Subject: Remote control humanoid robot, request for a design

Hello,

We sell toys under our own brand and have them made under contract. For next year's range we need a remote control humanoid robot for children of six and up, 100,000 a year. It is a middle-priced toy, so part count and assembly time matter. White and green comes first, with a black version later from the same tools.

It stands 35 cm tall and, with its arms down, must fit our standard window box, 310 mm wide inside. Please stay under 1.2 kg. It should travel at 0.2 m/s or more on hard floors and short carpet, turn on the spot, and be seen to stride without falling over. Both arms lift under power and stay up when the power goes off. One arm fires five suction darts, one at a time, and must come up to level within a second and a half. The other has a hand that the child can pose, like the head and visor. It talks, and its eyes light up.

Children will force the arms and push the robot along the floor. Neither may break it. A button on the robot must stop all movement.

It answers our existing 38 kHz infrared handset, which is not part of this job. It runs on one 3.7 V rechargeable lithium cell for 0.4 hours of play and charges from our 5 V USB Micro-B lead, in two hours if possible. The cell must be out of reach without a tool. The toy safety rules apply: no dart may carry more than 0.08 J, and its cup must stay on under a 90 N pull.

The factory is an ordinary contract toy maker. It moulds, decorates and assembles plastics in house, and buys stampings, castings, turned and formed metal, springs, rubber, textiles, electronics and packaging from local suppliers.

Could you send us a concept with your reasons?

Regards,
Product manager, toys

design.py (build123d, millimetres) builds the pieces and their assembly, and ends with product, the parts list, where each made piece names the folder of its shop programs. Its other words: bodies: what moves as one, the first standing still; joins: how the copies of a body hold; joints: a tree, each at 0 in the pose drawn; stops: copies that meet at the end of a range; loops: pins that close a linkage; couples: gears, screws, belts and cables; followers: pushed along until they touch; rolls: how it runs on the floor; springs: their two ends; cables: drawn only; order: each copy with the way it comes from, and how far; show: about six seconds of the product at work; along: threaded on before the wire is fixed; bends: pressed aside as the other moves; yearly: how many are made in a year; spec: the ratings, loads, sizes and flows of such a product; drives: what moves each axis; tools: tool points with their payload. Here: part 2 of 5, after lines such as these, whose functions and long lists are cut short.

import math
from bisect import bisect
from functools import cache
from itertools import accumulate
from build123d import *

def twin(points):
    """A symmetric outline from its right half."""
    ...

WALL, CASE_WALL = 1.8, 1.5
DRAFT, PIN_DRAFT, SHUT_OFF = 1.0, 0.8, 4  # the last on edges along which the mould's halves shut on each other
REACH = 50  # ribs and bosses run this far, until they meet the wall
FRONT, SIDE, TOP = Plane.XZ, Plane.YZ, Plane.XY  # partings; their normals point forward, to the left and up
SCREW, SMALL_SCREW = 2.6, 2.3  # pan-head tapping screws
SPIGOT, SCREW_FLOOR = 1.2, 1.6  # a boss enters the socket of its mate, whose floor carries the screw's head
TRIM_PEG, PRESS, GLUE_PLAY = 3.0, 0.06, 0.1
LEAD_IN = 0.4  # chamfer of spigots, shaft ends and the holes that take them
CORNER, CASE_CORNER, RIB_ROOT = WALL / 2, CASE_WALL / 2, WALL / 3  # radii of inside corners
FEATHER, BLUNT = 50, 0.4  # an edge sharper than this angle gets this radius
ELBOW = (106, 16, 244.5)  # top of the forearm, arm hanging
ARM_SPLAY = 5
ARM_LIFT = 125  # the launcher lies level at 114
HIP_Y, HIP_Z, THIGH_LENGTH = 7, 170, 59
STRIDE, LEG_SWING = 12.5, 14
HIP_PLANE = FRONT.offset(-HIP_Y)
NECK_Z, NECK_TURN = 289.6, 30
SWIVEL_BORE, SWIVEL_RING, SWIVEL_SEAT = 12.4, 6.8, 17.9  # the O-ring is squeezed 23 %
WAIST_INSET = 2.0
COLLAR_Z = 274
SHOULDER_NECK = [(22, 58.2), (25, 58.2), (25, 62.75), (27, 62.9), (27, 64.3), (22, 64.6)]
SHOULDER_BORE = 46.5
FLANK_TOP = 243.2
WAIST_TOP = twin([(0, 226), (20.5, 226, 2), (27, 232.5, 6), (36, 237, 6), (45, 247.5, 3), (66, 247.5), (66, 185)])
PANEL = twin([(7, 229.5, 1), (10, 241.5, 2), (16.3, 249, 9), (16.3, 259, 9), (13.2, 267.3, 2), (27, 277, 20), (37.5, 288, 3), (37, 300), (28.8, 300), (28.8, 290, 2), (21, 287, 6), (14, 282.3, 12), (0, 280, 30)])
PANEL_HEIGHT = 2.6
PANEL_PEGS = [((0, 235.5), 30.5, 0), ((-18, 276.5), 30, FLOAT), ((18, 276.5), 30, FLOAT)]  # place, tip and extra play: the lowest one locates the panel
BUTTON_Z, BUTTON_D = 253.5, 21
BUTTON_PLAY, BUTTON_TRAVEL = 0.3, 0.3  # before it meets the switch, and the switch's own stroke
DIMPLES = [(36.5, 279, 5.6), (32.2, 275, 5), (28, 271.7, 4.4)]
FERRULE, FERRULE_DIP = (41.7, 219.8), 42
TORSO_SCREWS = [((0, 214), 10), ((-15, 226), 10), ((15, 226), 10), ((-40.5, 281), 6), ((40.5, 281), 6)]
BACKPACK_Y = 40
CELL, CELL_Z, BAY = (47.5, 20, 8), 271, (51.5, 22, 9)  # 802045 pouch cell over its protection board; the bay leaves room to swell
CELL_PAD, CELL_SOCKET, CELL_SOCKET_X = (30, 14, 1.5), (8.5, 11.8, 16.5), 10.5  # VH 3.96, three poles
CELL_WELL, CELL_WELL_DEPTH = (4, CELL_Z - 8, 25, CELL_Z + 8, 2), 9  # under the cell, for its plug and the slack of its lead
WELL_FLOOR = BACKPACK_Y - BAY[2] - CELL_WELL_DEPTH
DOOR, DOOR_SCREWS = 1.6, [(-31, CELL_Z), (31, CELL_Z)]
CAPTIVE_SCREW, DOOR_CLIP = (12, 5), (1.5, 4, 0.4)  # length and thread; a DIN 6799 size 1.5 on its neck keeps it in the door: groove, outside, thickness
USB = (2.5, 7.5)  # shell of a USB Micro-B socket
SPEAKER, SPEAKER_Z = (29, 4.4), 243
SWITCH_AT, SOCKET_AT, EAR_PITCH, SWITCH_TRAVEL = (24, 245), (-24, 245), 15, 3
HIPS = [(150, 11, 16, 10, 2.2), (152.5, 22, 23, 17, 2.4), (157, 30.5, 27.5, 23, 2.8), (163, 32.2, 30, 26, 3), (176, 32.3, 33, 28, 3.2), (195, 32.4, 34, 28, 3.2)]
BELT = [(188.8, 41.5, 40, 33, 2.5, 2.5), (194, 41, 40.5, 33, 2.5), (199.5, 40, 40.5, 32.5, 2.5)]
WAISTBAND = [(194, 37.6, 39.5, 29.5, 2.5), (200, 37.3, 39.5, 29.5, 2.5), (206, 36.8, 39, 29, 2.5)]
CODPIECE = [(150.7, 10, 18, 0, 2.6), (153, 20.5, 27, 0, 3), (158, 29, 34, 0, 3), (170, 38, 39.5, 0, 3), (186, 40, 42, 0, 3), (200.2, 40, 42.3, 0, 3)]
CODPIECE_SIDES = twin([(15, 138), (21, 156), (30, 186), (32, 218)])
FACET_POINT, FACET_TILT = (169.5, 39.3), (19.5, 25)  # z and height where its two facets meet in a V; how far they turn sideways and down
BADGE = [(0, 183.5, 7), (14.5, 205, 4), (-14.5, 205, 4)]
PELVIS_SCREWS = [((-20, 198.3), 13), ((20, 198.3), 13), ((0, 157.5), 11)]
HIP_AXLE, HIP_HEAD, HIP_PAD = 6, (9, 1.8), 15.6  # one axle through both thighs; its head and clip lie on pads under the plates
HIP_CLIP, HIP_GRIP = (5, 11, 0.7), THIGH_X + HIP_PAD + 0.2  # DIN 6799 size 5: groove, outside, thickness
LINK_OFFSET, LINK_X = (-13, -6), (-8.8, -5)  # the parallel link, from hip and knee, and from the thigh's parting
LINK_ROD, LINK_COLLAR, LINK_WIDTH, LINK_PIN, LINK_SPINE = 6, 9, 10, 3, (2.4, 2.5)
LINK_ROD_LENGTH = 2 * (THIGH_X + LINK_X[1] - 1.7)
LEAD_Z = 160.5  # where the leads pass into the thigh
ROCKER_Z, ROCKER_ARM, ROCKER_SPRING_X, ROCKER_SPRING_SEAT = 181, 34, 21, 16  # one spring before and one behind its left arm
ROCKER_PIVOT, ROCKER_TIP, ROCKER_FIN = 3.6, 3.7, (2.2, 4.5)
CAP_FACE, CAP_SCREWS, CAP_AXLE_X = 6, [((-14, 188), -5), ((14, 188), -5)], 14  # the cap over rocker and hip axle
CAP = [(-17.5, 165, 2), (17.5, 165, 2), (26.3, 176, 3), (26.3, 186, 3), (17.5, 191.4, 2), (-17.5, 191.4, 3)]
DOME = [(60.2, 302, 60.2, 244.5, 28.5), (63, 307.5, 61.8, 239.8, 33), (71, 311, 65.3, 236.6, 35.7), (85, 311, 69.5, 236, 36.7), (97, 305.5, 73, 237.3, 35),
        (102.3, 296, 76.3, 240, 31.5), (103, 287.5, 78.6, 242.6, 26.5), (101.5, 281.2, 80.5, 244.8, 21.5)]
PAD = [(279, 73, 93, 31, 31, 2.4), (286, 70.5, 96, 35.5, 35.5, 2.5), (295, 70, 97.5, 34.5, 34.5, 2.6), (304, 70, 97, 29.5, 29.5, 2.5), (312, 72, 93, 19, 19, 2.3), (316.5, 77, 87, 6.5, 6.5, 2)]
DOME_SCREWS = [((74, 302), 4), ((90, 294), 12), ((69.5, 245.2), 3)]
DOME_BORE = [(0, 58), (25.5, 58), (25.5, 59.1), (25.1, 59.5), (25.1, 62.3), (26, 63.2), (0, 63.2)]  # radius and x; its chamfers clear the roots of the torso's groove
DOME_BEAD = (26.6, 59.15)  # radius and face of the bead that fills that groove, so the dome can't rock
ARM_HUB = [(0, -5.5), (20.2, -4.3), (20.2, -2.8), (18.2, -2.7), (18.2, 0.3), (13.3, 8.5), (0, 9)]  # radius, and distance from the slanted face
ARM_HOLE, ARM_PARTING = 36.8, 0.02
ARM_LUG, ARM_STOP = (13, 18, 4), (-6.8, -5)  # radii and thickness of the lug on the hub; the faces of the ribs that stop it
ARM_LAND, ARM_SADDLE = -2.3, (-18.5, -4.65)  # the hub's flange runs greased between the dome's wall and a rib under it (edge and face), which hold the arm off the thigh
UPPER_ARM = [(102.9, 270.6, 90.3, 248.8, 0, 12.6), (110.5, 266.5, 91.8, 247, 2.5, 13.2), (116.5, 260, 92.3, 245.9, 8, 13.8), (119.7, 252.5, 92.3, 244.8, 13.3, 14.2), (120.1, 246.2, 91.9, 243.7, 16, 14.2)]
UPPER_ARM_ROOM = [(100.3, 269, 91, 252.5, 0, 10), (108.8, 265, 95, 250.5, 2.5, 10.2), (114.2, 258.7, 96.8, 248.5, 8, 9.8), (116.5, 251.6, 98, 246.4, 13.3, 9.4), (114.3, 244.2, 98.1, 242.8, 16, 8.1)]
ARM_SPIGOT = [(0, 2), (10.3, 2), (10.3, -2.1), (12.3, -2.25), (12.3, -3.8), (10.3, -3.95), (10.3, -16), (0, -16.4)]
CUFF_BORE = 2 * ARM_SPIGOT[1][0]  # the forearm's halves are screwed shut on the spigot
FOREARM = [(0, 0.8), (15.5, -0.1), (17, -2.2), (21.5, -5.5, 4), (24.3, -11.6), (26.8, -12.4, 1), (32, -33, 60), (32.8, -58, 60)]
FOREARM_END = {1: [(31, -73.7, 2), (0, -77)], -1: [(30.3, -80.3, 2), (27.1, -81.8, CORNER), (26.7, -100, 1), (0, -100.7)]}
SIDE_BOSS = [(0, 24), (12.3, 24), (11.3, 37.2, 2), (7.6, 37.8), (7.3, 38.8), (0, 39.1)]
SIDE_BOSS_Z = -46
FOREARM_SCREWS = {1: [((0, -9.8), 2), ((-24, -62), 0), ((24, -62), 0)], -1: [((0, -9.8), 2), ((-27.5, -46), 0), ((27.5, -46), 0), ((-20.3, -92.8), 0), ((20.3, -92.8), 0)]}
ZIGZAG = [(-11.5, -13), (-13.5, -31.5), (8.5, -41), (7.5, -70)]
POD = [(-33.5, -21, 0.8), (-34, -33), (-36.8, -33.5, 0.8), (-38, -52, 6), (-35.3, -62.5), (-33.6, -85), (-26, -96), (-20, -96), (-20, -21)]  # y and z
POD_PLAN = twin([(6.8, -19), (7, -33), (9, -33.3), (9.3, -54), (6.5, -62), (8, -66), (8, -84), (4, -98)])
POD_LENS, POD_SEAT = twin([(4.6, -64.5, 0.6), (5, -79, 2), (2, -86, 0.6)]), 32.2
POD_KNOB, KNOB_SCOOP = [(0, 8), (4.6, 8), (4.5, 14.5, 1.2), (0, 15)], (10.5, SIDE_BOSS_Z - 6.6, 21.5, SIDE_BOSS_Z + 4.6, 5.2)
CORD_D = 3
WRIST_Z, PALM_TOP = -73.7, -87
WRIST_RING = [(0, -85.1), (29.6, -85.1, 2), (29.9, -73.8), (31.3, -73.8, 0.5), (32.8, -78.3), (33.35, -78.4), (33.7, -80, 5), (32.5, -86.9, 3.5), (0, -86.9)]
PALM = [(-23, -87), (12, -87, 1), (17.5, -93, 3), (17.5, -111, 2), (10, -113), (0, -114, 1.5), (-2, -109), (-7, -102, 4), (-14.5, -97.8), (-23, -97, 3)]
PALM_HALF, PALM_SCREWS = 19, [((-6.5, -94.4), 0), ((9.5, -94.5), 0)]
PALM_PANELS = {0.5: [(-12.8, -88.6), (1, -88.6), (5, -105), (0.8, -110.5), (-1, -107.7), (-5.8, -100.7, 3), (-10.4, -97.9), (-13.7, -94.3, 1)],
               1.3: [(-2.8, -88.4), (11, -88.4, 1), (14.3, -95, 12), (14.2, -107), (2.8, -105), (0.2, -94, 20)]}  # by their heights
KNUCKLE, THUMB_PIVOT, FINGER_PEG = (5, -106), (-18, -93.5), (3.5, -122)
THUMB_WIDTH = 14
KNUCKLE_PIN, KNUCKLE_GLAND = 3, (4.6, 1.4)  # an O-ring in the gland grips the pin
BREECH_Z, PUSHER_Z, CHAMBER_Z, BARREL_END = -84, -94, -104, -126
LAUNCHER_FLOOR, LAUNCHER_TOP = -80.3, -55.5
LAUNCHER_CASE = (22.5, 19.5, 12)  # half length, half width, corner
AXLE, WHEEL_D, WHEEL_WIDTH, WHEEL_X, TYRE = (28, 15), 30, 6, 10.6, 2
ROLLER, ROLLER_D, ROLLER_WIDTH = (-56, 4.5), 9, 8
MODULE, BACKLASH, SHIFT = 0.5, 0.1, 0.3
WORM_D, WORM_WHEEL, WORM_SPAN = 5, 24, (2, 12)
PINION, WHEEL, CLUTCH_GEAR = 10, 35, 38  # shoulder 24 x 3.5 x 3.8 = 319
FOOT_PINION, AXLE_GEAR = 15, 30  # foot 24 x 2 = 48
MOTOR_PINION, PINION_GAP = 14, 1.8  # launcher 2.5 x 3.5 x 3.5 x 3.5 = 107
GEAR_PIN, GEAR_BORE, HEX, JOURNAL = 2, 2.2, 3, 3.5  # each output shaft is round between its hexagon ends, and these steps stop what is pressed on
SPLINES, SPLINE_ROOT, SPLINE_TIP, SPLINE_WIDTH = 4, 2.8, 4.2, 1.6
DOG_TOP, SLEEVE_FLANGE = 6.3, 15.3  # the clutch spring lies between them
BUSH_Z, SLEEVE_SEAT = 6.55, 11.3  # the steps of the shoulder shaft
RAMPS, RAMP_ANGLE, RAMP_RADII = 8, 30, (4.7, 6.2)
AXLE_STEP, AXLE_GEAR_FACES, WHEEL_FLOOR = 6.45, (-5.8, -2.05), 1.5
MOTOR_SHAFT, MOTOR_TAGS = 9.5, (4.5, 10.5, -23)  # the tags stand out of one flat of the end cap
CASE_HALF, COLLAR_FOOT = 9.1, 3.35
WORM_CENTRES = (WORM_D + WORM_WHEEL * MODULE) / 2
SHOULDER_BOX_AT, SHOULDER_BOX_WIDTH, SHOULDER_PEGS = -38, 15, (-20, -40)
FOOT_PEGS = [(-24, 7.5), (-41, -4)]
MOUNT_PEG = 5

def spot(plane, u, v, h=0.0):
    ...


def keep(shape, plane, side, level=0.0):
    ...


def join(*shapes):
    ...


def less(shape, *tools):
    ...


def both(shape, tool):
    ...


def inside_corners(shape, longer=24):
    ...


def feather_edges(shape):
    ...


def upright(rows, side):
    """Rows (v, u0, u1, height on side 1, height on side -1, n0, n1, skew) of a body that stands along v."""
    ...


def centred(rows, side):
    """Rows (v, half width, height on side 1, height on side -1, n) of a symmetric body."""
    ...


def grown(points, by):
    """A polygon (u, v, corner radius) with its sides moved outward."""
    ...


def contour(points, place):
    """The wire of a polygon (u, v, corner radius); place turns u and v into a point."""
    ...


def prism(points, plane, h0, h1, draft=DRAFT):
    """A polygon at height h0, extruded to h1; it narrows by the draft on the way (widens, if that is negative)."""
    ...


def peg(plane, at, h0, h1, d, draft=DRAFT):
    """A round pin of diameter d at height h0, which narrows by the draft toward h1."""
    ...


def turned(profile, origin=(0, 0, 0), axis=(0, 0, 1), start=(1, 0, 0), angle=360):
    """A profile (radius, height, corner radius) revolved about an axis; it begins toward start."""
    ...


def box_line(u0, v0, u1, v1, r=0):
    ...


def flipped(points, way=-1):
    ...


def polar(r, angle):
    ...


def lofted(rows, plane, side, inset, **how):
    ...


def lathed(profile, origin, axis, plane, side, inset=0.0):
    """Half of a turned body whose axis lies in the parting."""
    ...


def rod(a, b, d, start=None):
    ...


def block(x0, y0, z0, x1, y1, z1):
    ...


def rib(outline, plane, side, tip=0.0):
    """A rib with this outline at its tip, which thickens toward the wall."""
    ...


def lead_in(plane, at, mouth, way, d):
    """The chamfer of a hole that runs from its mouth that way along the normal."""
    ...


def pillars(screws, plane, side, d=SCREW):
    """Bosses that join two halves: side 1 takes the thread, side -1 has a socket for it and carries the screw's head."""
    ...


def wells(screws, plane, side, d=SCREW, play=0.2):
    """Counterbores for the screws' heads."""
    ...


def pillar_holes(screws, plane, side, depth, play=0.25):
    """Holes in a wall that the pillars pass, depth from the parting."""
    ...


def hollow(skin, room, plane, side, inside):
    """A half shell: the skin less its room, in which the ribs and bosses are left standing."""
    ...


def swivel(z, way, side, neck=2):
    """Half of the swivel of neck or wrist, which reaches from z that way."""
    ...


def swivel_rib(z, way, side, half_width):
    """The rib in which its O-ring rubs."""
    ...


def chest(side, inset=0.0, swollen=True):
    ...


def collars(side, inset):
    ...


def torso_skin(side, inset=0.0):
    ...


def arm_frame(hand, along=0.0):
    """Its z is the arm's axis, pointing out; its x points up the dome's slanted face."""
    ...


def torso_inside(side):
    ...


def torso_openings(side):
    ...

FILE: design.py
def torso_holes(side):
    if side > 0:
        return [less(peg(FRONT, (x, z), 20, 45, d, -DRAFT), chest(1, 0.6)) for x, z, d in DIMPLES]
    holes = wells(TORSO_SCREWS, FRONT, -1)
    holes += [prism(box_line(-BAY[0] / 2, CELL_Z - BAY[1] / 2, BAY[0] / 2, CELL_Z + BAY[1] / 2, 1), FRONT, BAY[2] - BACKPACK_Y, -45, -DRAFT)]
    floor, (w, h) = -WELL_FLOOR, ((size + GLUE_PLAY) / 2 for size in CELL_SOCKET[:2])
    holes += [prism(box_line(*CELL_WELL), FRONT, floor, -36, -PIN_DRAFT), prism(box_line(CELL_SOCKET_X - w, CELL_Z - h, CELL_SOCKET_X + w, CELL_Z + h), FRONT, floor + 2, floor - 1, 0)]
    length, thread = CAPTIVE_SCREW
    for at in DOOR_SCREWS:  # the pilot begins deep enough for the thread to come free while the door still lies flat
        holes += [peg(FRONT, at, length - DOOR + 1.2 - BACKPACK_Y, -45, 1.7, -PIN_DRAFT), peg(FRONT, at, length - thread - DOOR - BACKPACK_Y, -45, SMALL_SCREW + 0.2, -PIN_DRAFT),
                  peg(FRONT, at, DOOR_CLIP[2] + 0.2 - BACKPACK_Y, -45, DOOR_CLIP[1] + 0.4, -PIN_DRAFT)]
    holes += [prism(box_line(-w, SPEAKER_Z + z - 0.7, w, SPEAKER_Z + z + 0.7, 0.6), FRONT, -37, -45, 0) for z, w in ((-7, 6), (-3.5, 9), (0, 10), (3.5, 9), (7, 6))]
    holes += [prism(box_line(SWITCH_AT[0] - 1.8, SWITCH_AT[1] - 3.4, SWITCH_AT[0] + 1.8, SWITCH_AT[1] + 3.4, 0.5), FRONT, -37, -45, 0)]
    (u, v), (w, h) = SOCKET_AT, (size / 2 + 0.2 for size in USB)
    return holes + [prism(box_line(u - w, v - h, u + w, v + h, 0.3), FRONT, -37, -45, 0)]


def torso_notches(side):
    return [rod((0, 0, NECK_Z - 3), (0, 0, NECK_Z + 3), 18.4, (0, side, 0)), *(rod((x * 56, 0, COLLAR_Z), (x * 67, 0, COLLAR_Z), SHOULDER_BORE, (0, side, 0)) for x in (1, -1))]


@cache
def make_torso(side):
    with BuildPart() as part:
        add(hollow(torso_skin(side), torso_skin(side, WALL), FRONT, side, torso_inside(side)))
        add([keep(turned(SHOULDER_NECK, (0, 0, COLLAR_Z), (x, 0, 0), (0, side, 0)), FRONT, side) for x in (1, -1)])
        fillet([edge for edge in inside_corners(part.part, 40) if abs((edge @ 0.5).X) > SHOULDER_NECK[0][1]], RIB_ROOT)  # the grooves that carry the domes
        if side > 0:
            add([prism(box_line(x * 58.5, COLLAR_Z - 2, x * 63.5, COLLAR_Z + 2), FRONT, 24, 26.6) for x in (1, -1)])  # keys of the domes
        add(torso_openings(side) + torso_holes(side) + torso_notches(side), mode=Mode.SUBTRACT)
        fillet(feather_edges(part.part).filter_by_position(Axis.Z, 0, FLANK_TOP), BLUNT)  # where it laps over the flanks
        if side < 0:  # the roots of backpack, bay and speaker ring; the speaker's seat stays square
            fillet([edge for edge in inside_corners(part.part, 40) if edge.geom_type != GeomType.CIRCLE or edge.radius > SPEAKER[0] / 2 + 1], RIB_ROOT)
    return part.part


def make_torso_front():
    return make_torso(1)


def make_torso_back():
    return make_torso(-1)


def ferrule_frame(hand):
    out, down = polar(1, FERRULE_DIP)
    return Plane((hand * FERRULE[0], 0, FERRULE[1]), (0, 1, 0), (hand * out, 0, -down))


def waist_holes(side):
    return pillar_holes(TORSO_SCREWS[:3], FRONT, side, 30) + pillar_holes([(at, level - HIP_Y) for at, level in PELVIS_SCREWS[:2]], FRONT, side, 24)


def waist_notches(side):
    return [rod(spot(ferrule_frame(hand), 0, 0, -6), spot(ferrule_frame(hand), 0, 0, 3), 6.2, (0, side, 0)) for hand in (1, -1)]


@cache
def make_waist(side):
    """The silver flanks: a shell that lies inside the white one and reaches down into the belt."""
    with BuildPart() as part:
        add(keep(chest(side, WAIST_INSET), FRONT, side))
        add(chest(side, WAIST_INSET + WALL), mode=Mode.SUBTRACT)
        add(prism(WAIST_TOP, FRONT, -side * 2, side * 45), mode=Mode.INTERSECT)
        add(waist_holes(side) + waist_notches(side), mode=Mode.SUBTRACT)
    return part.part


def make_flank_front():
    return make_waist(1)


def make_flank_back():
    return make_waist(-1)


@cache
def make_ferrule():
    """It is threaded on its cord before the cord gets its plug."""
    with BuildPart() as part:
        add(turned([(1.65, -4.3), (4.2, -4.3), (4.2, -3), (3, -2.9), (3, 0), (5.6, 0.1), (5.5, 2, 1.2), (3.6, 3.9, 1), (1.65, 4.1)]))
    return part.part


def button_recess():
    return turned([(0, 30), (BUTTON_D / 2 + 0.3, 30), (BUTTON_D / 2 + 0.3, 38.6), (BUTTON_D / 2 + 4.3, 41.8), (0, 41.8)], (0, 0, BUTTON_Z), FRONT.z_dir)


def panel_body(height):
    return both(join(chest(1, -height, swollen=False), *collars(1, -height)), prism(PANEL, FRONT, 0.5, 45, PIN_DRAFT))


@cache
def make_chest_panel():
    with BuildPart() as part:
        add(panel_body(PANEL_HEIGHT))
        add(less(torso_skin(1, -0.1), *(peg(FRONT, at, tip, 45, TRIM_PEG - 2 * GLUE_PLAY - play, -PIN_DRAFT) for at, tip, play in PANEL_PEGS)), mode=Mode.SUBTRACT)
        add(button_recess(), mode=Mode.SUBTRACT)
    return part.part


@cache
def make_chest_button():
    """z = 0 is the face of its flange that lies against the seat in the torso."""
    r = BUTTON_D / 2
    with BuildPart() as part:
        add(turned([(0, 7.6), (5.5, 7, 12), (r - 0.1, 4.2, 1), (r, 0), (r + 1.6, 0), (r + 1.7, -1.2), (r - 1.4, -1.2), (r - 1.6, 3.3), (5, 5.5, 10), (1.4, 5.9), (1.3, BUTTON_PLAY - 3.2), (0, BUTTON_PLAY - 3.2)]))
    return part.part


@cache
def make_battery_door():
    with BuildPart() as part:
        with BuildSketch():
            RectangleRounded(2 * DOOR_SCREWS[1][0] + 7, BAY[1] + 3, 3)
        extrude(amount=DOOR, taper=2)
        with BuildSketch():
            with GridLocations(0, BAY[1] - 1.6, 1, 2):
                Rectangle(BAY[0] - 6, 1.2)
        extrude(amount=-0.5)
        with Locations([(x, 0) for x, _ in DOOR_SCREWS]):
            Hole((SMALL_SCREW + 0.2) / 2)
    return part.part


# ---------------------------------------------------------------- pelvis
@cache
def pelvis_skin(side, inset=0.0):
    bodies = [lofted(centred(rows, side), HIP_PLANE, side, inset, count=count) for rows, count in ((HIPS, 14), (BELT, 4), (WAISTBAND, 4))]
    if side > 0:
        codpiece = both(lofted(centred(CODPIECE, 1), HIP_PLANE, 1, inset, count=14), prism(grown(CODPIECE_SIDES, -inset), HIP_PLANE, -1, 44, 11))
        aside, down = (math.tan(math.radians(tilt)) for tilt in FACET_TILT)
        for x in (1, -1):
            codpiece = keep(codpiece, Plane(spot(HIP_PLANE, 0, *FACET_POINT), z_dir=(x * aside, -1, -down)), -1, inset)
        bodies.append(codpiece)
    return join(*bodies)


def rocker_turn(swing):
    """How far the rocker turns when the left thigh swings back."""
    return -math.degrees(math.atan((ROCKER_Z - HIP_Z) * math.tan(math.radians(swing)) / ROCKER_ARM))


def rocker_bearings(side, depth):
    pivot = rod((0, HIP_Y, HIP_Z), (0, HIP_Y, ROCKER_Z + 10), ROCKER_PIVOT + 0.15, (0, side, 0))
    return [less(prism(box_line(-5, z - 0.7, 5, z + 0.7), HIP_PLANE, 0, side * depth, -PIN_DRAFT), pivot) for z in (ROCKER_Z - 5.5, ROCKER_Z + 5.5)]


def spring_peg(side, end):
    return peg(HIP_PLANE, (ROCKER_SPRING_X, ROCKER_Z), side * (ROCKER_SPRING_SEAT - 3), side * end, 3.5, -PIN_DRAFT)


def pelvis_inside(side):
    features = pillars(PELVIS_SCREWS, HIP_PLANE, side)
    for x in (1, -1):  # the side walls are thicker where they bear the hip axle and the link rod
        features.append(rib(box_line(x * 28, HIP_Z - 5.5, x * 34, HIP_Z + 5.5), HIP_PLANE, side))
        features += [rib(box_line(x * 26.5, HIP_Z - 14, x * 34, HIP_Z - 0.5), HIP_PLANE, 1, -LINK_OFFSET[0] - LINK_ROD / 2 - WALL)] * (side > 0)
    spring_rib = box_line(ROCKER_SPRING_X - 0.7, ROCKER_Z - 3.5, ROCKER_SPRING_X + 0.7, ROCKER_Z + 3.5)
    if side < 0:  # two ribs back up the hip cap
        return features + [rib(spring_rib, HIP_PLANE, -1, ROCKER_SPRING_SEAT + CASE_WALL), rib(box_line(-0.6, ROCKER_Z - 7, 0.6, ROCKER_Z + 7), HIP_PLANE, -1, CAP_FACE + WALL)]
    return features + [*rocker_bearings(1, REACH), rib(spring_rib, HIP_PLANE, 1, ROCKER_SPRING_SEAT), spring_peg(1, REACH), *pillars(CAP_SCREWS, HIP_PLANE, 1, SMALL_SCREW)]


def link_bores():
    return [peg(SIDE, (HIP_Y + LINK_OFFSET[0], HIP_Z + LINK_OFFSET[1]), x * 25, x * 60, LINK_ROD - PRESS, 0) for x in (1, -1)]


def pelvis_notches(side):
    waist = both(chest(side, WAIST_INSET - 0.25), block(-50, -50, 202, 50, 50, 206.5))
    notches = [waist] + [prism(box_line(-32.3, 202, 32.3, 206.5), FRONT, -HIP_Y - 1, 0.2, 0)] * (side > 0)
    room = 2.3 + 32.3 * math.tan(math.radians(-rocker_turn(LEG_SWING)))
    for x in (1, -1):
        notches += [rod((x * 26, HIP_Y, z), (x * 34, HIP_Y, z), d, (0, side, 0)) for z, d in ((HIP_Z, HIP_AXLE), (LEAD_Z, 4))]
        notches.append(prism(box_line(x * 28, ROCKER_Z - 2.8, x * 34, ROCKER_Z + 2.8), HIP_PLANE, -side, side * room, SHUT_OFF))
    return notches


@cache
def make_pelvis(side):
    with BuildPart() as part:
        add(hollow(pelvis_skin(side), pelvis_skin(side, WALL), HIP_PLANE, side, pelvis_inside(side)))
        if side > 0:
            add(prism(BADGE, HIP_PLANE, 38.6, 43.3, 8))
            add(prism(grown(BADGE, -2.6), HIP_PLANE, 42.6, 44, -15), mode=Mode.SUBTRACT)
            add(prism([(0, 191.5), (6.3, 201.6), (-6.3, 201.6)], HIP_PLANE, 42, 43.8, 45))
            add(link_bores(), mode=Mode.SUBTRACT)
        add(wells(PELVIS_SCREWS, HIP_PLANE, side) + pelvis_notches(side), mode=Mode.SUBTRACT)
    return part.part


def make_pelvis_front():
    return make_pelvis(1)


def make_pelvis_back():
    return make_pelvis(-1)


@cache
def make_hip_cap():
    """It closes the rocker's bearings, seats the back spring and keeps the hip axle down, so the hips hold together before the pelvis is closed."""
    back, spring, turret = CAP_FACE + WALL, (ROCKER_SPRING_X, ROCKER_Z), SPRINGS["back centring"][1] + 0.8
    axle = rod((-20, HIP_Y, HIP_Z), (20, HIP_Y, HIP_Z), HIP_AXLE + 0.2, (0, -1, 0))
    with BuildPart() as part:
        add(prism(CAP, HIP_PLANE, -CAP_FACE, -back))
        add(peg(HIP_PLANE, spring, -back, -ROCKER_SPRING_SEAT - CASE_WALL, turret + 2.9))
        add(peg(HIP_PLANE, spring, -ROCKER_SPRING_SEAT, -CAP_FACE, turret, -DRAFT), mode=Mode.SUBTRACT)
        add([spring_peg(-1, ROCKER_SPRING_SEAT), *rocker_bearings(-1, CAP_FACE)])
        add([less(prism(box_line(x - 0.7, HIP_Z - 4.5, x + 0.7, HIP_Z + 4.5), HIP_PLANE, 0, -CAP_FACE, -PIN_DRAFT), axle) for x in (CAP_AXLE_X, -CAP_AXLE_X)])
        for at, level in CAP_SCREWS:
            add(peg(HIP_PLANE, at, level, -CAP_FACE, 2 * SMALL_SCREW + 1.8, -DRAFT))
            add([peg(HIP_PLANE, at, level, level - SPIGOT, 2 * SMALL_SCREW + 0.2, 0), peg(HIP_PLANE, at, level, -back, SMALL_SCREW + 0.2, 0)], mode=Mode.SUBTRACT)
    return part.part


@cache
def make_rocker():
    """A fin on each face keeps it from bending between its tips and its springs."""
    outline = twin([(4, 4.4, 1), (12, 3, 10), (26, 3, 1), (27, 1.9), (27, -1.9), (26, -3, 1), (12, -3, 10), (4, -4.4, 1)])
    end, r, (thick, high) = ROCKER_ARM + 2.2, ROCKER_TIP / 2, ROCKER_FIN
    with BuildPart() as part:
        add([prism(outline, FRONT, 0, side * 1.9) for side in (1, -1)])
        add([prism(box_line(-24, -thick / 2, ROCKER_SPRING_X - 4, thick / 2, 1), FRONT, side * 1.9, side * high) for side in (1, -1)])
        add(turned([(0, -end), (r - LEAD_IN, -end), (r, LEAD_IN - end), (r, end - LEAD_IN), (r - LEAD_IN, end), (0, end)], axis=(1, 0, 0), start=(0, 0, 1)))
        add(rod((0, 0, -7), (0, 0, 7), ROCKER_PIVOT))
        add([peg(FRONT, (ROCKER_SPRING_X, 0), side, side * 5, 3.7, 3) for side in (1, -1)])
    return part.part


@cache
def make_hip_axle():
    """z is the distance from the robot's middle."""
    r, (d, height), groove, width = HIP_AXLE / 2, HIP_HEAD, HIP_CLIP[0] / 2, HIP_CLIP[2] + 0.05
    with BuildPart() as part:
        add(turned([(0, -HIP_GRIP - 2), (r - 0.4, -HIP_GRIP - 2), (r, -HIP_GRIP - 1.4), (r, -HIP_GRIP - width), (groove, -HIP_GRIP - width), (groove, -HIP_GRIP), (r, -HIP_GRIP),
                    (r, HIP_GRIP, 0.2), (d / 2, HIP_GRIP), (d / 2, HIP_GRIP + height, 0.4), (0, HIP_GRIP + height)]))
    return part.part


def make_link_rod():
    with BuildPart() as part:
        Cylinder(LINK_ROD / 2, LINK_ROD_LENGTH, align=(Align.CENTER, Align.CENTER, Align.MIN))
        chamfer(part.edges().filter_by(GeomType.CIRCLE), LEAD_IN)
    return part.part


# ---------------------------------------------------------------- gears and gearboxes
def teeth(count, z0, z1, shift=0.0):
    """An involute spur gear about z, with a tooth on +x."""
    pitch, angle = count * MODULE / 2, math.radians(20)
    base, tip, root = pitch * math.cos(angle), pitch + (1 + shift) * MODULE, pitch - (1.25 - shift) * MODULE
    involute = lambda a: math.tan(a) - a
    half = lambda r: math.degrees((math.pi * MODULE / 2 + 2 * shift * MODULE * math.tan(angle) - BACKLASH / 2) / (2 * pitch) + involute(angle) - involute(math.acos(min(base / r, 1))))
    if shift > 0:
        tip -= 0.1 * MODULE
    radii = [root, (max(root, base) + 2 * pitch) / 3 if count < 20 else pitch, tip]
    point = lambda r, a: Vector(*polar(r, a), z0)
    edges = []
    for k in range(count):
        a, following = 360 * k / count, 360 * (k + 1) / count
        edges += [Edge.make_three_point_arc(*(point(r, a - half(r)) for r in radii)), Edge.make_line(point(tip, a - half(tip)), point(tip, a + half(tip))),
                  Edge.make_three_point_arc(*(point(r, a + half(r)) for r in radii[::-1])), Edge.make_line(point(root, a + half(root)), point(root, following - half(root)))]
    return Solid.extrude(Face(Wire(edges)), (0, 0, z1 - z0))


def hexagon(af, z0, z1):
    return prism([polar(af / math.sqrt(3), 60 * k) for k in range(6)], TOP, z0, z1, 0)


def centres(a, b):
    return (a + b) * MODULE / 2


def meshed(place, turn, count, other, other_count):
    """How far a gear at other must be turned to mesh with the one at place."""
    bearing = math.degrees(math.atan2(other[1] - place[1], other[0] - place[0]))
    return bearing + 180 + 180 / other_count - (turn - bearing) * count / other_count


def worm_wheel(pinion, shift):
    with BuildPart() as part:
        add(teeth(WORM_WHEEL, -1.25, 1.25))
        add(teeth(pinion, -6.9, -1.25, shift))
        Hole(GEAR_BORE / 2)
    return part.part


@cache
def make_foot_worm_wheel():
    return worm_wheel(FOOT_PINION, 0.0)


@cache
def make_shoulder_worm_wheel():
    return worm_wheel(PINION, SHIFT)


@cache
def make_compound_gear():
    with BuildPart() as part:
        add(teeth(WHEEL, 0, 3, -SHIFT))
        add(teeth(PINION, 3, 10.3, SHIFT))
        Hole(GEAR_BORE / 2)
        add(peg(TOP, (0, 0), 3, 0, GEAR_BORE, -DRAFT), mode=Mode.SUBTRACT)
    return part.part


def dogs(z0, z1):
    """The ramps of a slip clutch, from their roots at z0 to their crests at z1."""
    inner, outer = RAMP_RADII
    middle, run = 90 / RAMPS + 0.1, math.degrees(abs(z1 - z0) / math.tan(math.radians(RAMP_ANGLE)) / (inner + outer))
    ramp = lambda z, a, r: contour([polar(inner, -a), polar(r, -a), (r, 0), polar(r, a), polar(inner, a)], lambda u, v: Vector(u, v, z))
    return [Solid.make_loft([ramp(z0, middle + run, outer + 0.1), ramp(z1, middle - run, outer - 0.1)], ruled=True).rotate(Axis.Z, 360 * k / RAMPS) for k in range(RAMPS)]


@cache
def make_axle_gear():
    """It turns on the axle, and its spring presses it onto the axle dog with 15 N. Greased, they slip at 0.07 to 0.11 N m: above what the motor gives, and below what a child who pushes the robot along could strip."""
    low, high = AXLE_GEAR_FACES
    with BuildPart() as part:
        add(teeth(AXLE_GEAR, low, high))
        add(turned([(3.7, high), (3.8, low + 1.5), (5.6, low + 1.5), (5.7, high)]), mode=Mode.SUBTRACT)
        add(peg(TOP, (0, 0), high, high + 4, 5.4, PIN_DRAFT))
        add(dogs(low, 0.05 - AXLE_STEP))
        Hole(JOURNAL / 2 + 0.08)
        add(lead_in(TOP, (0, 0), low, 1, JOURNAL), mode=Mode.SUBTRACT)
    return part.part


@cache
def make_clutch_gear():
    """The dog is pressed onto its ramps with 33 N. Greased, they slip at 0.15 to 0.23 N m: the arm needs 0.07, and the motor gives 0.25 or more."""
    with BuildPart() as part:
        add(teeth(CLUTCH_GEAR, -2.8, 3.2, -SHIFT))
        add(peg(TOP, (0, 0), -2.8, 1.2, 14, 2), mode=Mode.SUBTRACT)
        add(peg(TOP, (0, 0), 1.2, -BUSH_Z, 5.5, PIN_DRAFT))
        add(dogs(3.2, 4.1))
        Hole(JOURNAL / 2 + 0.08)
    return part.part


@cache
def make_clutch_dog():
    with BuildPart() as part:
        add(peg(TOP, (0, 0), 4.15, DOG_TOP, 12.8))
        add([ramp.rotate(Axis.Z, 180 / RAMPS) for ramp in dogs(4.15, 3.25)])
        with BuildSketch():
            Circle(SPLINE_ROOT + 0.1)
            with PolarLocations(0, SPLINES // 2, angular_range=180):
                Rectangle(2 * SPLINE_TIP + 0.1, SPLINE_WIDTH + 0.1)
        extrude(amount=DOG_TOP, mode=Mode.SUBTRACT)
    return part.part


@cache
def make_clutch_sleeve():
    """The dog slides on its splines, far enough out for the ramps to lift it under load; its end is the shaft's journal."""
    foot, top = 3.4, SLEEVE_FLANGE + 4
    with BuildPart() as part:
        add(peg(TOP, (0, 0), SLEEVE_FLANGE, foot, 2 * SPLINE_ROOT + 0.15, 0.55))
        spline = prism(box_line(2, -SPLINE_WIDTH / 2, SPLINE_TIP, SPLINE_WIDTH / 2), TOP, SLEEVE_FLANGE, foot, 0.55)
        add([spline.rotate(Axis.Z, 360 * k / SPLINES) for k in range(SPLINES)])
        add([peg(TOP, (0, 0), SLEEVE_FLANGE, SLEEVE_FLANGE + 1, 11.4, 0), peg(TOP, (0, 0), SLEEVE_FLANGE + 1, top, 6, 0)])
        add([hexagon(HEX - PRESS, SLEEVE_SEAT, top), peg(TOP, (0, 0), SLEEVE_SEAT, foot, JOURNAL + 0.05, -0.55)], mode=Mode.SUBTRACT)
    return part.part


def flanged_bush(flange):
    """z = 0 is the face that is pressed up to the shaft's step."""
    with BuildPart() as part:
        Cylinder(flange / 2, 1, align=(Align.CENTER, Align.CENTER, Align.MIN))
        Cylinder(3, 4, align=(Align.CENTER, Align.CENTER, Align.MIN))
        chamfer(part.edges().sort_by(Axis.Z)[-1], LEAD_IN)
        add(hexagon(HEX - PRESS, 0, 4), mode=Mode.SUBTRACT)
    return part.part


@cache
def make_bush():
    return flanged_bush(9)


@cache
def make_axle_dog():
    with BuildPart() as part:
        add(flanged_bush(2 * RAMP_RADII[1] + 0.6))
        add([ramp.rotate(Axis.Z, 180 / RAMPS) for ramp in dogs(0, -AXLE_STEP - AXLE_GEAR_FACES[0] + 0.05)])
    return part.part

@cache
def make_shoulder_hub():
    """Its blade lies in a slot of the upper arm; z is the distance from the dome's slanted face."""
    with BuildPart() as part:
        add(peg(TOP, (0, 0), -5.6, -7.2, 19))
        add(peg(TOP, (0, 0), -7.2, -15, 6.6))
        add(prism(box_line(-1.5, -8, 1.5, 8, 0.5), TOP, -5.6, -2))
        add([hexagon(HEX + 0.05, -15, -6.4), lead_in(TOP, (0, 0), -15, 1, HEX)], mode=Mode.SUBTRACT)
    return part.part


def shaft_outline(start, end):
    r, tip = JOURNAL / 2, HEX / 2 - LEAD_IN
    return [(0, start), (tip, start), (r, start + r - tip), (r, end - r + tip), (tip, end), (0, end)]


def stepped_shaft(start, low, high, end):
    """Round from low to high, with a pointed hexagon at each end."""
    with BuildPart() as part:
        add(turned(shaft_outline(start, end), start=(0, 1, 0)))
        for z0, z1 in ((start, low), (high, end)):
            add(less(peg(TOP, (0, 0), z0, z1, 2 * JOURNAL, 0), hexagon(HEX, z0, z1)), mode=Mode.SUBTRACT)
    return part.part


SHAFT_START, AXLE_END = -CASE_HALF - 1.4, WHEEL_X + WHEEL_WIDTH - WHEEL_FLOOR
SHOULDER_SHAFT, WHEEL_SHAFT = (SHAFT_START, -BUSH_Z, SLEEVE_SEAT, -SHOULDER_BOX_AT - 6.5), (-AXLE_END, -AXLE_STEP, AXLE_STEP, AXLE_END)


def make_shoulder_shaft():
    return stepped_shaft(*SHOULDER_SHAFT)


def make_axle():
    return stepped_shaft(*WHEEL_SHAFT)


def shaft_seat(depth):
    """The blind bore for a motor's shaft, from z = 0."""
    r = (GEAR_PIN - PRESS) / 2
    return turned([(0, 0), (r + 0.3, 0), (r, 0.5), (r, depth), (0, depth)])


@cache
def make_worm():
    """One start, right hand, about z; at z = 0 its thread points to +x. It is pressed on until the motor's shaft meets the end of its bore."""
    lead, tip, root = math.pi * MODULE, WORM_D / 2 + 0.9 * MODULE, WORM_D / 2 - 1.25 * MODULE
    width = lambda r: lead / 2 - 2 * (r - WORM_D / 2) * math.tan(math.radians(20)) - 1.5 * BACKLASH
    length = WORM_SPAN[1] - WORM_SPAN[0]
    with BuildPart() as part:
        Cylinder(tip, length, align=(Align.CENTER, Align.CENTER, Align.MIN))
        groove = Wire.make_polygon([(r, 0, z) for r, z in ((root, width(root) / 2), (tip + 0.1, width(tip + 0.1) / 2), (tip + 0.1, lead - width(tip + 0.1) / 2), (root, lead - width(root) / 2))])
        turn = Solid.sweep(Face(groove), Wire([Edge.make_helix(lead, lead, WORM_D / 2)]), is_frenet=True)
        for k in range(-2, int(length / lead) + 1):
            add(turn.moved(Pos(0, 0, k * lead)), mode=Mode.SUBTRACT, clean=False)
        add(shaft_seat(MOTOR_SHAFT - WORM_SPAN[0]), mode=Mode.SUBTRACT, clean=False)
    return part.part


@cache
def make_motor_pinion():
    """z = 0 is its face toward the motor, whose shaft ends in its hub."""
    depth = MOTOR_SHAFT - PINION_GAP
    with BuildPart() as part:
        add(teeth(MOTOR_PINION, 0, 4, SHIFT))
        add(peg(TOP, (0, 0), 4, depth + 1, 4.2))
        add(shaft_seat(depth), mode=Mode.SUBTRACT)
    return part.part


# A gearbox lies about its output axis, z; x runs along the motor, which lies in the parting.
IDLER = (-centres(PINION, CLUTCH_GEAR), 0)
WORM_WHEEL_AT = {"shoulder": (IDLER[0] + polar(centres(PINION, WHEEL), 210.5)[0], polar(centres(PINION, WHEEL), 210.5)[1]), "foot": polar(centres(FOOT_PINION, AXLE_GEAR), 185)}
MOTOR_AT = {kind: (x - WORM_CENTRES, y + WORM_CENTRES) for kind, (x, y) in WORM_WHEEL_AT.items()}
CASE_SCREWS = {"shoulder": [((-5, 13), 0), ((-5, -13), 0), ((-36, -11.3), 0)], "foot": [((1, 12.1), 0), ((-31, -6.5), 0)]}
CASE_PINS = {"shoulder": [(WORM_WHEEL_AT["shoulder"], -7.05, 1.4), (IDLER, -6.45, 4.15)], "foot": [(WORM_WHEEL_AT["foot"], -7.05, 1.4)]}  # place, and the faces between which its gear runs


def case_outline(kind):
    end, w = MOTOR_AT[kind][0] - 25.1 - CASE_WALL, SHOULDER_BOX_WIDTH
    if kind == "foot":
        return [(10.3, -10.2, 8), (10.3, 19.7, 10), (end, 19.7, 2.5), (end, -10.2, 2.5)]
    half = [(12.1, 10, 9), (-2, 17.6, 4), (-8, 17.6, 4), (-13, w, 3), (end, w, 2.5)]
    return half + [(x, -y, r) for x, y, r in half[::-1]]


def spring_turret(inset):
    """It houses the clutch spring."""
    turret = peg(TOP, (0, 0), COLLAR_FOOT, SLEEVE_FLANGE + 1.15 + CASE_WALL - inset, 17 - 2 * inset)
    return turret.fillet(CASE_CORNER + CASE_WALL - inset, turret.faces().sort_by(Axis.Z)[-1].edges())


def case_skin(kind, side, inset=0.0):
    """Its corners are round, but for the one in which the motor's end cap sits."""
    x, y = MOTOR_AT[kind]
    tray = prism(grown(case_outline(kind), -inset), TOP, -0.5 * side * bool(inset), side * (CASE_HALF - inset))
    bodies = [tray.fillet(CASE_CORNER + CASE_WALL - inset, tray.faces().sort_by(Axis.Z, reverse=side < 0)[-1].edges())]
    if inset == CASE_WALL:
        bodies.append(both(tray, prism(box_line(x - 28, y - 7, x - 20, y + 7), TOP, -side, side * CASE_HALF)))
    if kind == "shoulder" and side > 0:
        bodies.append(spring_turret(inset))
    return join(*bodies)


def case_holes(kind, side):
    output = [peg(TOP, (0, 0), side * 7, side * 20, 6.2, 0)] if kind == "foot" or side > 0 else []
    x, y = MOTOR_AT[kind]
    tags = prism(box_line(x - 24.8, y - 7, x - 20, y + 7, 1), TOP, CASE_WALL - CASE_HALF + 0.5, -CASE_HALF - 1, -DRAFT)  # the motor's tags and suppressor stand out through it, and get their leads there
    return wells(CASE_SCREWS[kind], TOP, side, SMALL_SCREW) + output + [tags] * (side < 0)


def case_notches(kind, side):
    x, y = MOTOR_AT[kind]
    return [rod((x - 28, y, 0), (x - 24, y, 0), 10.3, (0, 0, -side))]


def gearbox_half(kind, side):
    x, y = MOTOR_AT[kind]
    inside = pillars(CASE_SCREWS[kind], TOP, side, SMALL_SCREW)
    inside.append(less(rib(box_line(x + 0.1, y - 7, x + 1.3, y + 7), TOP, side), rod((x - 1, y, 0), (x + 3, y, 0), 6.1, (0, 0, -side))))
    inside += [rib(box_line(x - at, y - 11.3, x - at + 1.2, y - 10.1), TOP, side) for at in (2.5, 22)]
    inside += [peg(TOP, at, faces[side > 0], side * 20, 4.2, -PIN_DRAFT) for at, *faces in CASE_PINS[kind]]
    with BuildPart() as part:
        add(hollow(case_skin(kind, side), case_skin(kind, side, CASE_WALL), TOP, side, inside))
        if kind == "shoulder" and side > 0:  # this collar keeps the clutch gear in its place
            add(less(peg(TOP, (0, 0), COLLAR_FOOT, CASE_HALF - 1, 16.4, -DRAFT), spring_turret(CASE_WALL)))
            fillet(inside_corners(part.part, 40), CASE_CORNER)  # the roots of collar and turret
        add([peg(TOP, at, side * (CASE_HALF - 0.5), side * (CASE_HALF + 1.2), 4.4) for at, *_ in CASE_PINS[kind]])
        add([peg(TOP, at, 0, side * (CASE_HALF + 0.1), GEAR_PIN, 0) for at, *_ in CASE_PINS[kind]], mode=Mode.SUBTRACT)
        add([lead_in(TOP, at, faces[side > 0], side, GEAR_PIN) for at, *faces in CASE_PINS[kind]], mode=Mode.SUBTRACT)
        if kind == "foot":
            add([less(peg(TOP, at, side * (CASE_HALF - 0.5), side * (CASE_HALF + 3), MOUNT_PEG), peg(TOP, at, side * CASE_HALF, side * 15, 2.4, 0)) for at in FOOT_PEGS])
        else:
            add([keep(rod((at, way * (SHOULDER_BOX_WIDTH - 1), 0), (at, way * (SHOULDER_BOX_WIDTH + 3), 0), MOUNT_PEG, (0, 0, -side)), TOP, side) for at in SHOULDER_PEGS for way in (1, -1)])
            if side < 0:
                add(peg(TOP, (0, 0), 0.5 - CASE_HALF, SHAFT_START - 1.5, 9))
                fillet(inside_corners(part.part), CASE_CORNER)
                add(peg(TOP, (0, 0), -7, SHAFT_START - 0.15, 6.2, 0), mode=Mode.SUBTRACT)
        add(case_holes(kind, side) + case_notches(kind, side), mode=Mode.SUBTRACT)
    return part.part


def make_shoulder_gearbox_case():
    return gearbox_half("shoulder", -1)


def make_shoulder_gearbox_lid():
    return gearbox_half("shoulder", 1)


def make_foot_gearbox_case():
    return gearbox_half("foot", -1)


def make_foot_gearbox_lid():
    return gearbox_half("foot", 1)


@cache
def make_wheel():
    r = WHEEL_D / 2 - TYRE
    with BuildPart() as part:
        add(turned([(0, 0), (r + 0.8, 0), (r + 0.8, 1), (r, 1, 0.4), (r - 0.06, WHEEL_WIDTH), (r - 1.5, WHEEL_WIDTH), (r - 1.6, 1.6, CASE_CORNER), (3.3, 1.6, CASE_CORNER), (3.2, WHEEL_WIDTH), (0, WHEEL_WIDTH)]))
        add([hexagon(HEX - PRESS, 0, WHEEL_WIDTH - WHEEL_FLOOR), lead_in(TOP, (0, 0), 0, 1, HEX)], mode=Mode.SUBTRACT)
    return part.part


@cache
def make_tyre():
    """It is stretched 3 % onto the wheel."""
    r, bore = WHEEL_D / 2, WHEEL_D / 2 - TYRE - 0.4
    with BuildPart() as part:
        add(turned(box_line(bore, 1, r, WHEEL_WIDTH, 0.8)))
    return part.part


@cache
def make_roller():
    with BuildPart() as part:
        Cylinder(ROLLER_D / 2, ROLLER_WIDTH)
        fillet(part.edges().filter_by(GeomType.CIRCLE), 1)
        Hole(GEAR_BORE / 2)
    return part.part


# ---------------------------------------------------------------- shoulder and upper arm (the left ones, arm hanging)
@cache
def dome_skin(side, inset=0.0):
    return join(lofted([(*row, 2, 2, 0, 0) for row in DOME], FRONT, side, inset), lofted(upright(PAD, side), FRONT, side, inset, count=12))


def dome_notches(side):
    key = [prism(box_line(58, COLLAR_Z - 2.1, 63.3, COLLAR_Z + 2.1), FRONT, -1, 26.8, 0)] * (side > 0)
    return [turned(DOME_BORE, (0, 0, COLLAR_Z), (1, 0, 0), (0, side, 0)), rod(spot(arm_frame(1), 0, 0, -4), spot(arm_frame(1), 0, 0, 2), ARM_HOLE, (0, side, 0)), *key]


def dome_bead(side):
    r, face = DOME_BEAD
    return both(rod((58, 0, COLLAR_Z), (61.5, 0, COLLAR_Z), 2 * r, (0, side, 0)), prism(box_line(face, COLLAR_Z - 30, 63, COLLAR_Z + 30), FRONT, 0, side * 30, PIN_DRAFT))


def dome_rib(side, x0, x1, faces, tip=0.0):
    """A rib parallel to the slanted face; x runs up that face from the arm's axis."""
    corners = [spot(arm_frame(1), x, 0, along) for x, along, _ in box_line(x0, faces[0], x1, faces[1])]
    return rib([(p.X, p.Z) for p in corners], FRONT, side, tip)


def arm_bearing(side):
    """The arm's weight presses the top of its flange against the land and the bottom against the saddle."""
    edge, face = ARM_SADDLE
    return [dome_rib(side, -30, 30, (ARM_LAND, 0))] + [dome_rib(side, edge, -36, (face - WALL, face))] * (side < 0)


def arm_stop(side):
    """The lug on the arm's hub meets the end of this rib in the front half when the arm hangs, and its edge in the back half when it is raised."""
    inner, outer, thick = ARM_LUG
    raised = polar(outer, ARM_LIFT)[0] - polar(thick, ARM_LIFT)[1] - 0.1
    x0, x1, tip = (inner, 40, 0) if side > 0 else (raised, -34, 9)
    return dome_rib(side, x0, x1, ARM_STOP, tip)


def arm_lug():
    inner, outer, thick = ARM_LUG
    slant = (outer - inner) * math.tan(math.radians(ARM_LIFT - 90))
    return arm_frame(1) * prism([(inner, -ARM_PARTING), (outer, -ARM_PARTING), (outer - 0.05, -thick), (inner + 0.1, -thick - slant)], TOP, -4, ARM_STOP[0] - 0.4, 0)


@cache
def make_dome(side):
    with BuildPart() as part:
        add(hollow(dome_skin(side), dome_skin(side, WALL), FRONT, side, [*pillars(DOME_SCREWS, FRONT, side), arm_stop(side), *arm_bearing(side)]))
        add(dome_bead(side))
        add(wells(DOME_SCREWS, FRONT, side) + dome_notches(side), mode=Mode.SUBTRACT)
    return part.part


def forearm_place(hand):
    """Where the forearm's own origin lies, with the arm hanging."""
    return Pos(hand * ELBOW[0], *ELBOW[1:]) * Rot(0, -hand * ARM_SPLAY, 0)


@cache
def upper_arm_skin(inset=0.0):
    """Hub, bent tube and spigot as one body."""
    wires = []
    for x0, z0, x1, z1, y, depth in UPPER_ARM_ROOM if inset else UPPER_ARM:
        a, b = Vector(x0, y, z0), Vector(x1, y, z1)
        across = (a - b).normalized()
        plane = Plane((a + b) / 2, across, across.cross(Vector(0, 1, 0)))
        oval = [spot(plane, (a - b).length / 2 * math.cos(t), depth * math.sin(t)) for t in (0.7 + j * math.pi / 6 for j in range(12))]
        wires.append(Wire([Edge.make_spline(oval, periodic=True, parameters=list(range(13)))]))
    frame = arm_frame(1)
    hub = turned(ARM_HUB if not inset else [(0, inset - 5.5), (18.2 - inset, inset - 4.5), (18.2 - inset, -0.2), (13.3 - 1.3 * inset, 8), (0, 8.3)], frame.origin, frame.z_dir, (0, 1, 0))
    spigot = turned(ARM_SPIGOT if not inset else [(0, 0.5), (10.3 - inset, 0.1), (10.3 - inset, -18), (0, -18)], start=(0, 1, 0))
    tube = Solid.make_loft(wires) if inset else less(Solid.make_loft(wires), forearm_place(1) * turned([(0, -0.3), (16, 1), (16, -2), (0, -2)], start=(0, 1, 0)))
    return join(tube, hub, forearm_place(1) * spigot)


def before_arm_parting(shift=0.0):
    """All that lies in front of the upper arm's parting, which steps back from the hub to the elbow."""
    frame, cuff = arm_frame(1), Plane(forearm_place(1))
    lines = [(spot(frame, 24, 0, -8), spot(frame, -24, 0, -8)), (spot(frame, 24, 0, 1), spot(frame, -19.2, 0, 1)), (spot(frame, 24, 0, 6.6), spot(frame, -15.2, 0, 6.6))]
    for x0, z0, x1, z1, y, _ in UPPER_ARM[1:]:
        a, b = Vector(x0, y, z0), Vector(x1, y, z1)
        lines.append((a + (a - b).normalized() * 6, b + (b - a).normalized() * 1.0))
    lines.append((spot(cuff, 20, 0, -20), spot(cuff, -16, 0, -20)))
    move = Vector(0, shift, 0)
    ahead = lambda p, other: Vector(p.X, -60, p.Z) + (p - other).normalized() * (p.Y + 60) * math.tan(math.radians(SHUT_OFF))
    return Solid.make_loft([Wire.make_polygon([a + move, b + move, ahead(b, a), ahead(a, b)]) for a, b in lines], ruled=True)


def upper_arm_slot():
    return arm_frame(1) * block(-1.6, -8.2, -6, 1.6, 8.2, -1.5)


def upper_arm_holes(side):
    return [forearm_place(1) * hole for hole in pillar_holes(FOREARM_SCREWS[1][:1], FRONT, side, 10)]


@cache
def make_upper_arm(side):
    with BuildPart() as part:
        add((both if side > 0 else less)(upper_arm_skin(), before_arm_parting(ARM_PARTING)))
        add([upper_arm_skin(WALL), upper_arm_slot(), *upper_arm_holes(side)], mode=Mode.SUBTRACT)
        if side < 0:
            add(arm_lug())
    return part.part


# ---------------------------------------------------------------- forearms: z = 0 is the top of the cuff; hand is 1 on the left, -1 on the right
def pod(inset):
    """The sight on the front of the launcher."""
    return [both(prism(grown(POD, -inset), SIDE, -12, 12, 0), prism(grown(POD_PLAN, -inset), FRONT, 15, 42, 2))]


@cache
def forearm_skin(hand, side, inset=0.0):
    bodies = [lathed(FOREARM + FOREARM_END[hand], (0, 0, 0), (0, 0, 1), FRONT, side, inset)]
    if hand > 0:
        bodies = [both(bodies[0], prism(box_line(-40, WRIST_Z + inset, 40, 10), FRONT, -side, side * 40, PIN_DRAFT))]
    bodies += [lathed(SIDE_BOSS, (0, 0, SIDE_BOSS_Z), (x, 0, 0), FRONT, side, inset) for x in (1, -1)]
    return join(*bodies, *(pod(inset) if hand < 0 < side else []))


def cuff_ribs(side):
    """Three short ribs on the cuff: one in front and one on each seam."""
    section = [(20, -4.9), (23, -5.2, 1), (26, -12.6), (23.4, -12.6)]
    halves = [prism(flipped(section, x), FRONT, 0, side * 2.2) for x in (1, -1)]
    return halves + [both(prism([(-side * r, z, *corner) for r, z, *corner in section], SIDE, -3, 3, 0), prism(box_line(-2.4, -15, 2.4, -3), FRONT, side * 18, side * 28, 2))] * (side > 0)


def forearm_inside(hand, side):
    features = pillars(FOREARM_SCREWS[hand], FRONT, side)
    if hand > 0:
        return features + [swivel_rib(WRIST_Z, 1, side, 14)]
    length, width, corner = LAUNCHER_CASE
    leads = prism(box_line(-26, -95, -19, -50), FRONT, -side, side * 2.5, 0)
    features.append(less(rib(box_line(-33, -60.2, 33, -59), FRONT, side), prism(box_line(-length - 0.15, -width - 0.15, length + 0.15, width + 0.15, corner), TOP, -70, -50, 0), leads))
    features.append(less(rib(box_line(-28, BREECH_Z - 3.4, 28, BREECH_Z - 2.15), FRONT, side), rod((0, 0, -95), (0, 0, -80), 41.6, (0, side, 0)), leads))
    features += [rib(grown(POD_LENS, 1), FRONT, 1, POD_SEAT - 1.2)] * (side > 0)  # the ledge under the lens
    features += [rib(box_line(3.7, LAUNCHER_TOP + 26.9, 4.9, LAUNCHER_TOP + 33.5), FRONT, 1, 10)] * (side > 0)  # keeps the motor in its pocket
    return features + [rib(box_line(10, LAUNCHER_TOP + 1.9, 11.4, LAUNCHER_TOP + 7), FRONT, side, 12)]


def forearm_holes(hand, side):
    holes = wells(FOREARM_SCREWS[hand], FRONT, side)
    if side > 0 and hand > 0:
        left, right = grown([*ZIGZAG, (40, -40)], 0.8)[:-1], grown([*ZIGZAG, (40, -40)], -0.8)[:-1]
        line = [(left[0][0], ZIGZAG[0][1]), *left[1:-1], (ZIGZAG[-1][0] - 0.8, ZIGZAG[-1][1]), (ZIGZAG[-1][0] + 0.8, ZIGZAG[-1][1]), *right[-2:0:-1], (left[0][0] + 1.6, ZIGZAG[0][1])]
        holes.append(less(prism([p[:2] for p in line], FRONT, 15, 36, -PIN_DRAFT), lathed(FOREARM + FOREARM_END[1], (0, 0, 0), (0, 0, 1), FRONT, 1, 0.6)))
    elif side > 0:
        holes += [prism(POD_LENS, FRONT, POD_SEAT, 40, 0), prism(grown(POD_LENS, -1), FRONT, 29.5, 40, 0)]
        holes += [less(prism(flipped(box_line(*KNOB_SCOOP), x), FRONT, 20, 36, -DRAFT), lathed(FOREARM + FOREARM_END[-1], (0, 0, 0), (0, 0, 1), FRONT, 1, 0.7)) for x in (1, -1)]
    return holes


def forearm_notches(hand, side):
    wrist = rod((0, 0, WRIST_Z - 2), (0, 0, WRIST_Z + 3), 18.4, (0, side, 0)) if hand > 0 else rod((0, 0, -103), (0, 0, -98), 47.9, (0, side, 0))
    cord = rod((hand * 34.5, 0, SIDE_BOSS_Z - 8), (hand * 35.5, 0, SIDE_BOSS_Z - 16), CORD_D + 0.2, (0, side, 0))
    return [rod((0, 0, 2), (0, 0, -3), CUFF_BORE, (0, side, 0)), wrist, cord]


@cache
def make_forearm(hand, side):
    with BuildPart() as part:
        add(hollow(forearm_skin(hand, side), forearm_skin(hand, side, WALL), FRONT, side, forearm_inside(hand, side)))
        if hand < 0:  # the roots of the two ribs that carry the launcher
            fillet(inside_corners(part.part, 30).filter_by_position(Axis.Z, BREECH_Z - 5, LAUNCHER_TOP), RIB_ROOT)
        add(cuff_ribs(side))
        add(forearm_holes(hand, side) + forearm_notches(hand, side), mode=Mode.SUBTRACT)
        if hand < 0 < side:
            add([less(keep(turned(POD_KNOB, (0, -30.5, SIDE_BOSS_Z - 1), (x, 0, 0), (0, 1, 0)), FRONT, 1, 27.5), forearm_skin(-1, 1, WALL / 2)) for x in (1, -1)])
    return part.part


@cache
def make_pod_lens():
    with BuildPart() as part:
        add(prism(grown(POD_LENS, -GLUE_PLAY / 2), FRONT, POD_SEAT, 34.6, 0))
        add(prism(grown(POD_LENS, -GLUE_PLAY / 2), FRONT, 34.6, 35.8, 35))
    return part.part


# ---------------------------------------------------------------- left hand
@cache
def make_wrist_ring():
    with BuildPart() as part:
        add(turned(WRIST_RING))
        add(prism(box_line(-12.1, -12.1, 12.1, 12.1), TOP, -90, -80, 0), mode=Mode.SUBTRACT)
    return part.part


def palm_skin(side, inset=0.0):
    outline = grown(PALM, -inset)
    bevel = PALM_HALF - 2.2
    if inset:
        return prism(outline, FRONT, -0.5 * side, side * (PALM_HALF - inset), PIN_DRAFT)
    return join(prism(outline, FRONT, 0, side * bevel, PIN_DRAFT), prism(grown(outline, -bevel * math.tan(math.radians(PIN_DRAFT))), FRONT, side * bevel, side * PALM_HALF, 22))


def palm_notches(side):
    inner = PALM_HALF - WALL - 0.1
    notches = [rod((0, 0, PALM_TOP - 2.2), (0, 0, WRIST_Z + 11), SWIVEL_BORE, (0, side, 0)), prism([(-2.3, -110.2), (15, -107), (15, -117), (-2.3, -117)], FRONT, -side, side * inner, PIN_DRAFT)]
    for at in (KNUCKLE, THUMB_PIVOT):  # the pins' knurled ends are pressed into the back half
        grip = [peg(FRONT, at, -PALM_HALF - 1.05, -inner, KNUCKLE_PIN - 0.1, 0)] * (side < 0)
        notches += [*grip, peg(FRONT, at, PALM_HALF + 1.3 if side > 0 else -inner, -side * 5, KNUCKLE_PIN + 0.1, -PIN_DRAFT)]
    return notches + [prism([(-12.5, -96), (-12.5, -102), (-27, -102), (-27, -89.4), (-19, -89.4)], FRONT, -1, inner, PIN_DRAFT)] * (side > 0)


def rivet(at, side, foot, top, d):
    """A dome in a ring, as a mock rivet."""
    r = d / 2
    return turned([(0, foot), (r, foot), (r - 0.05, top, 0.5), (0.7 * r, top), (0.64 * r, top - 0.5), (0.56 * r, top - 0.5), (0.33 * r, top + 0.45, 0.6 * r), (0, top + 0.5)], spot(FRONT, *at), FRONT.z_dir * side, (0.6, 0, 0.8))


@cache
def make_palm(side):
    inside = pillars(PALM_SCREWS, FRONT, side) + [rib(box_line(-21.6, -96.6, -15, -90.6, 2), FRONT, -1, THUMB_WIDTH + WALL + 0.5 - PALM_HALF)] * (side < 0)
    with BuildPart() as part:
        add(hollow(palm_skin(side), palm_skin(side, WALL), FRONT, side, inside))
        add(prism(box_line(-12, PALM_TOP - 0.7, 12, PALM_TOP + 1.9), FRONT, 0, side * 12, PIN_DRAFT))  # carries the wrist ring
        add(swivel(WRIST_Z, 1, side, WRIST_Z - PALM_TOP))
        add([prism(panel, FRONT, side * PALM_HALF, side * (PALM_HALF + height), 18) for height, panel in PALM_PANELS.items()])
        add([rivet(at, side, PALM_HALF - WALL, PALM_HALF + 2.4, d) for at, d in ((KNUCKLE, 13), (THUMB_PIVOT, 6.8))])
        add(wells(PALM_SCREWS, FRONT, side) + palm_notches(side), mode=Mode.SUBTRACT)
    return part.part


def digit(outline, pockets, pivot, width):
    """A finger or thumb with bevelled edges, cored from behind; y = 0 is its back."""
    with BuildPart() as part:
        add(prism(outline, FRONT, 0, width - 1, PIN_DRAFT))
        add(prism(grown(outline, -(width - 1) * math.tan(math.radians(PIN_DRAFT))), FRONT, width - 1, width, 18))
        add([prism(pocket, FRONT, 0, width - WALL, PIN_DRAFT) for pocket in pockets], mode=Mode.SUBTRACT)
        add([peg(FRONT, pivot, 0, KNUCKLE_GLAND[1], KNUCKLE_GLAND[0], 0), peg(FRONT, pivot, width, 0, KNUCKLE_PIN + 0.2, -PIN_DRAFT)], mode=Mode.SUBTRACT)
    return part.part
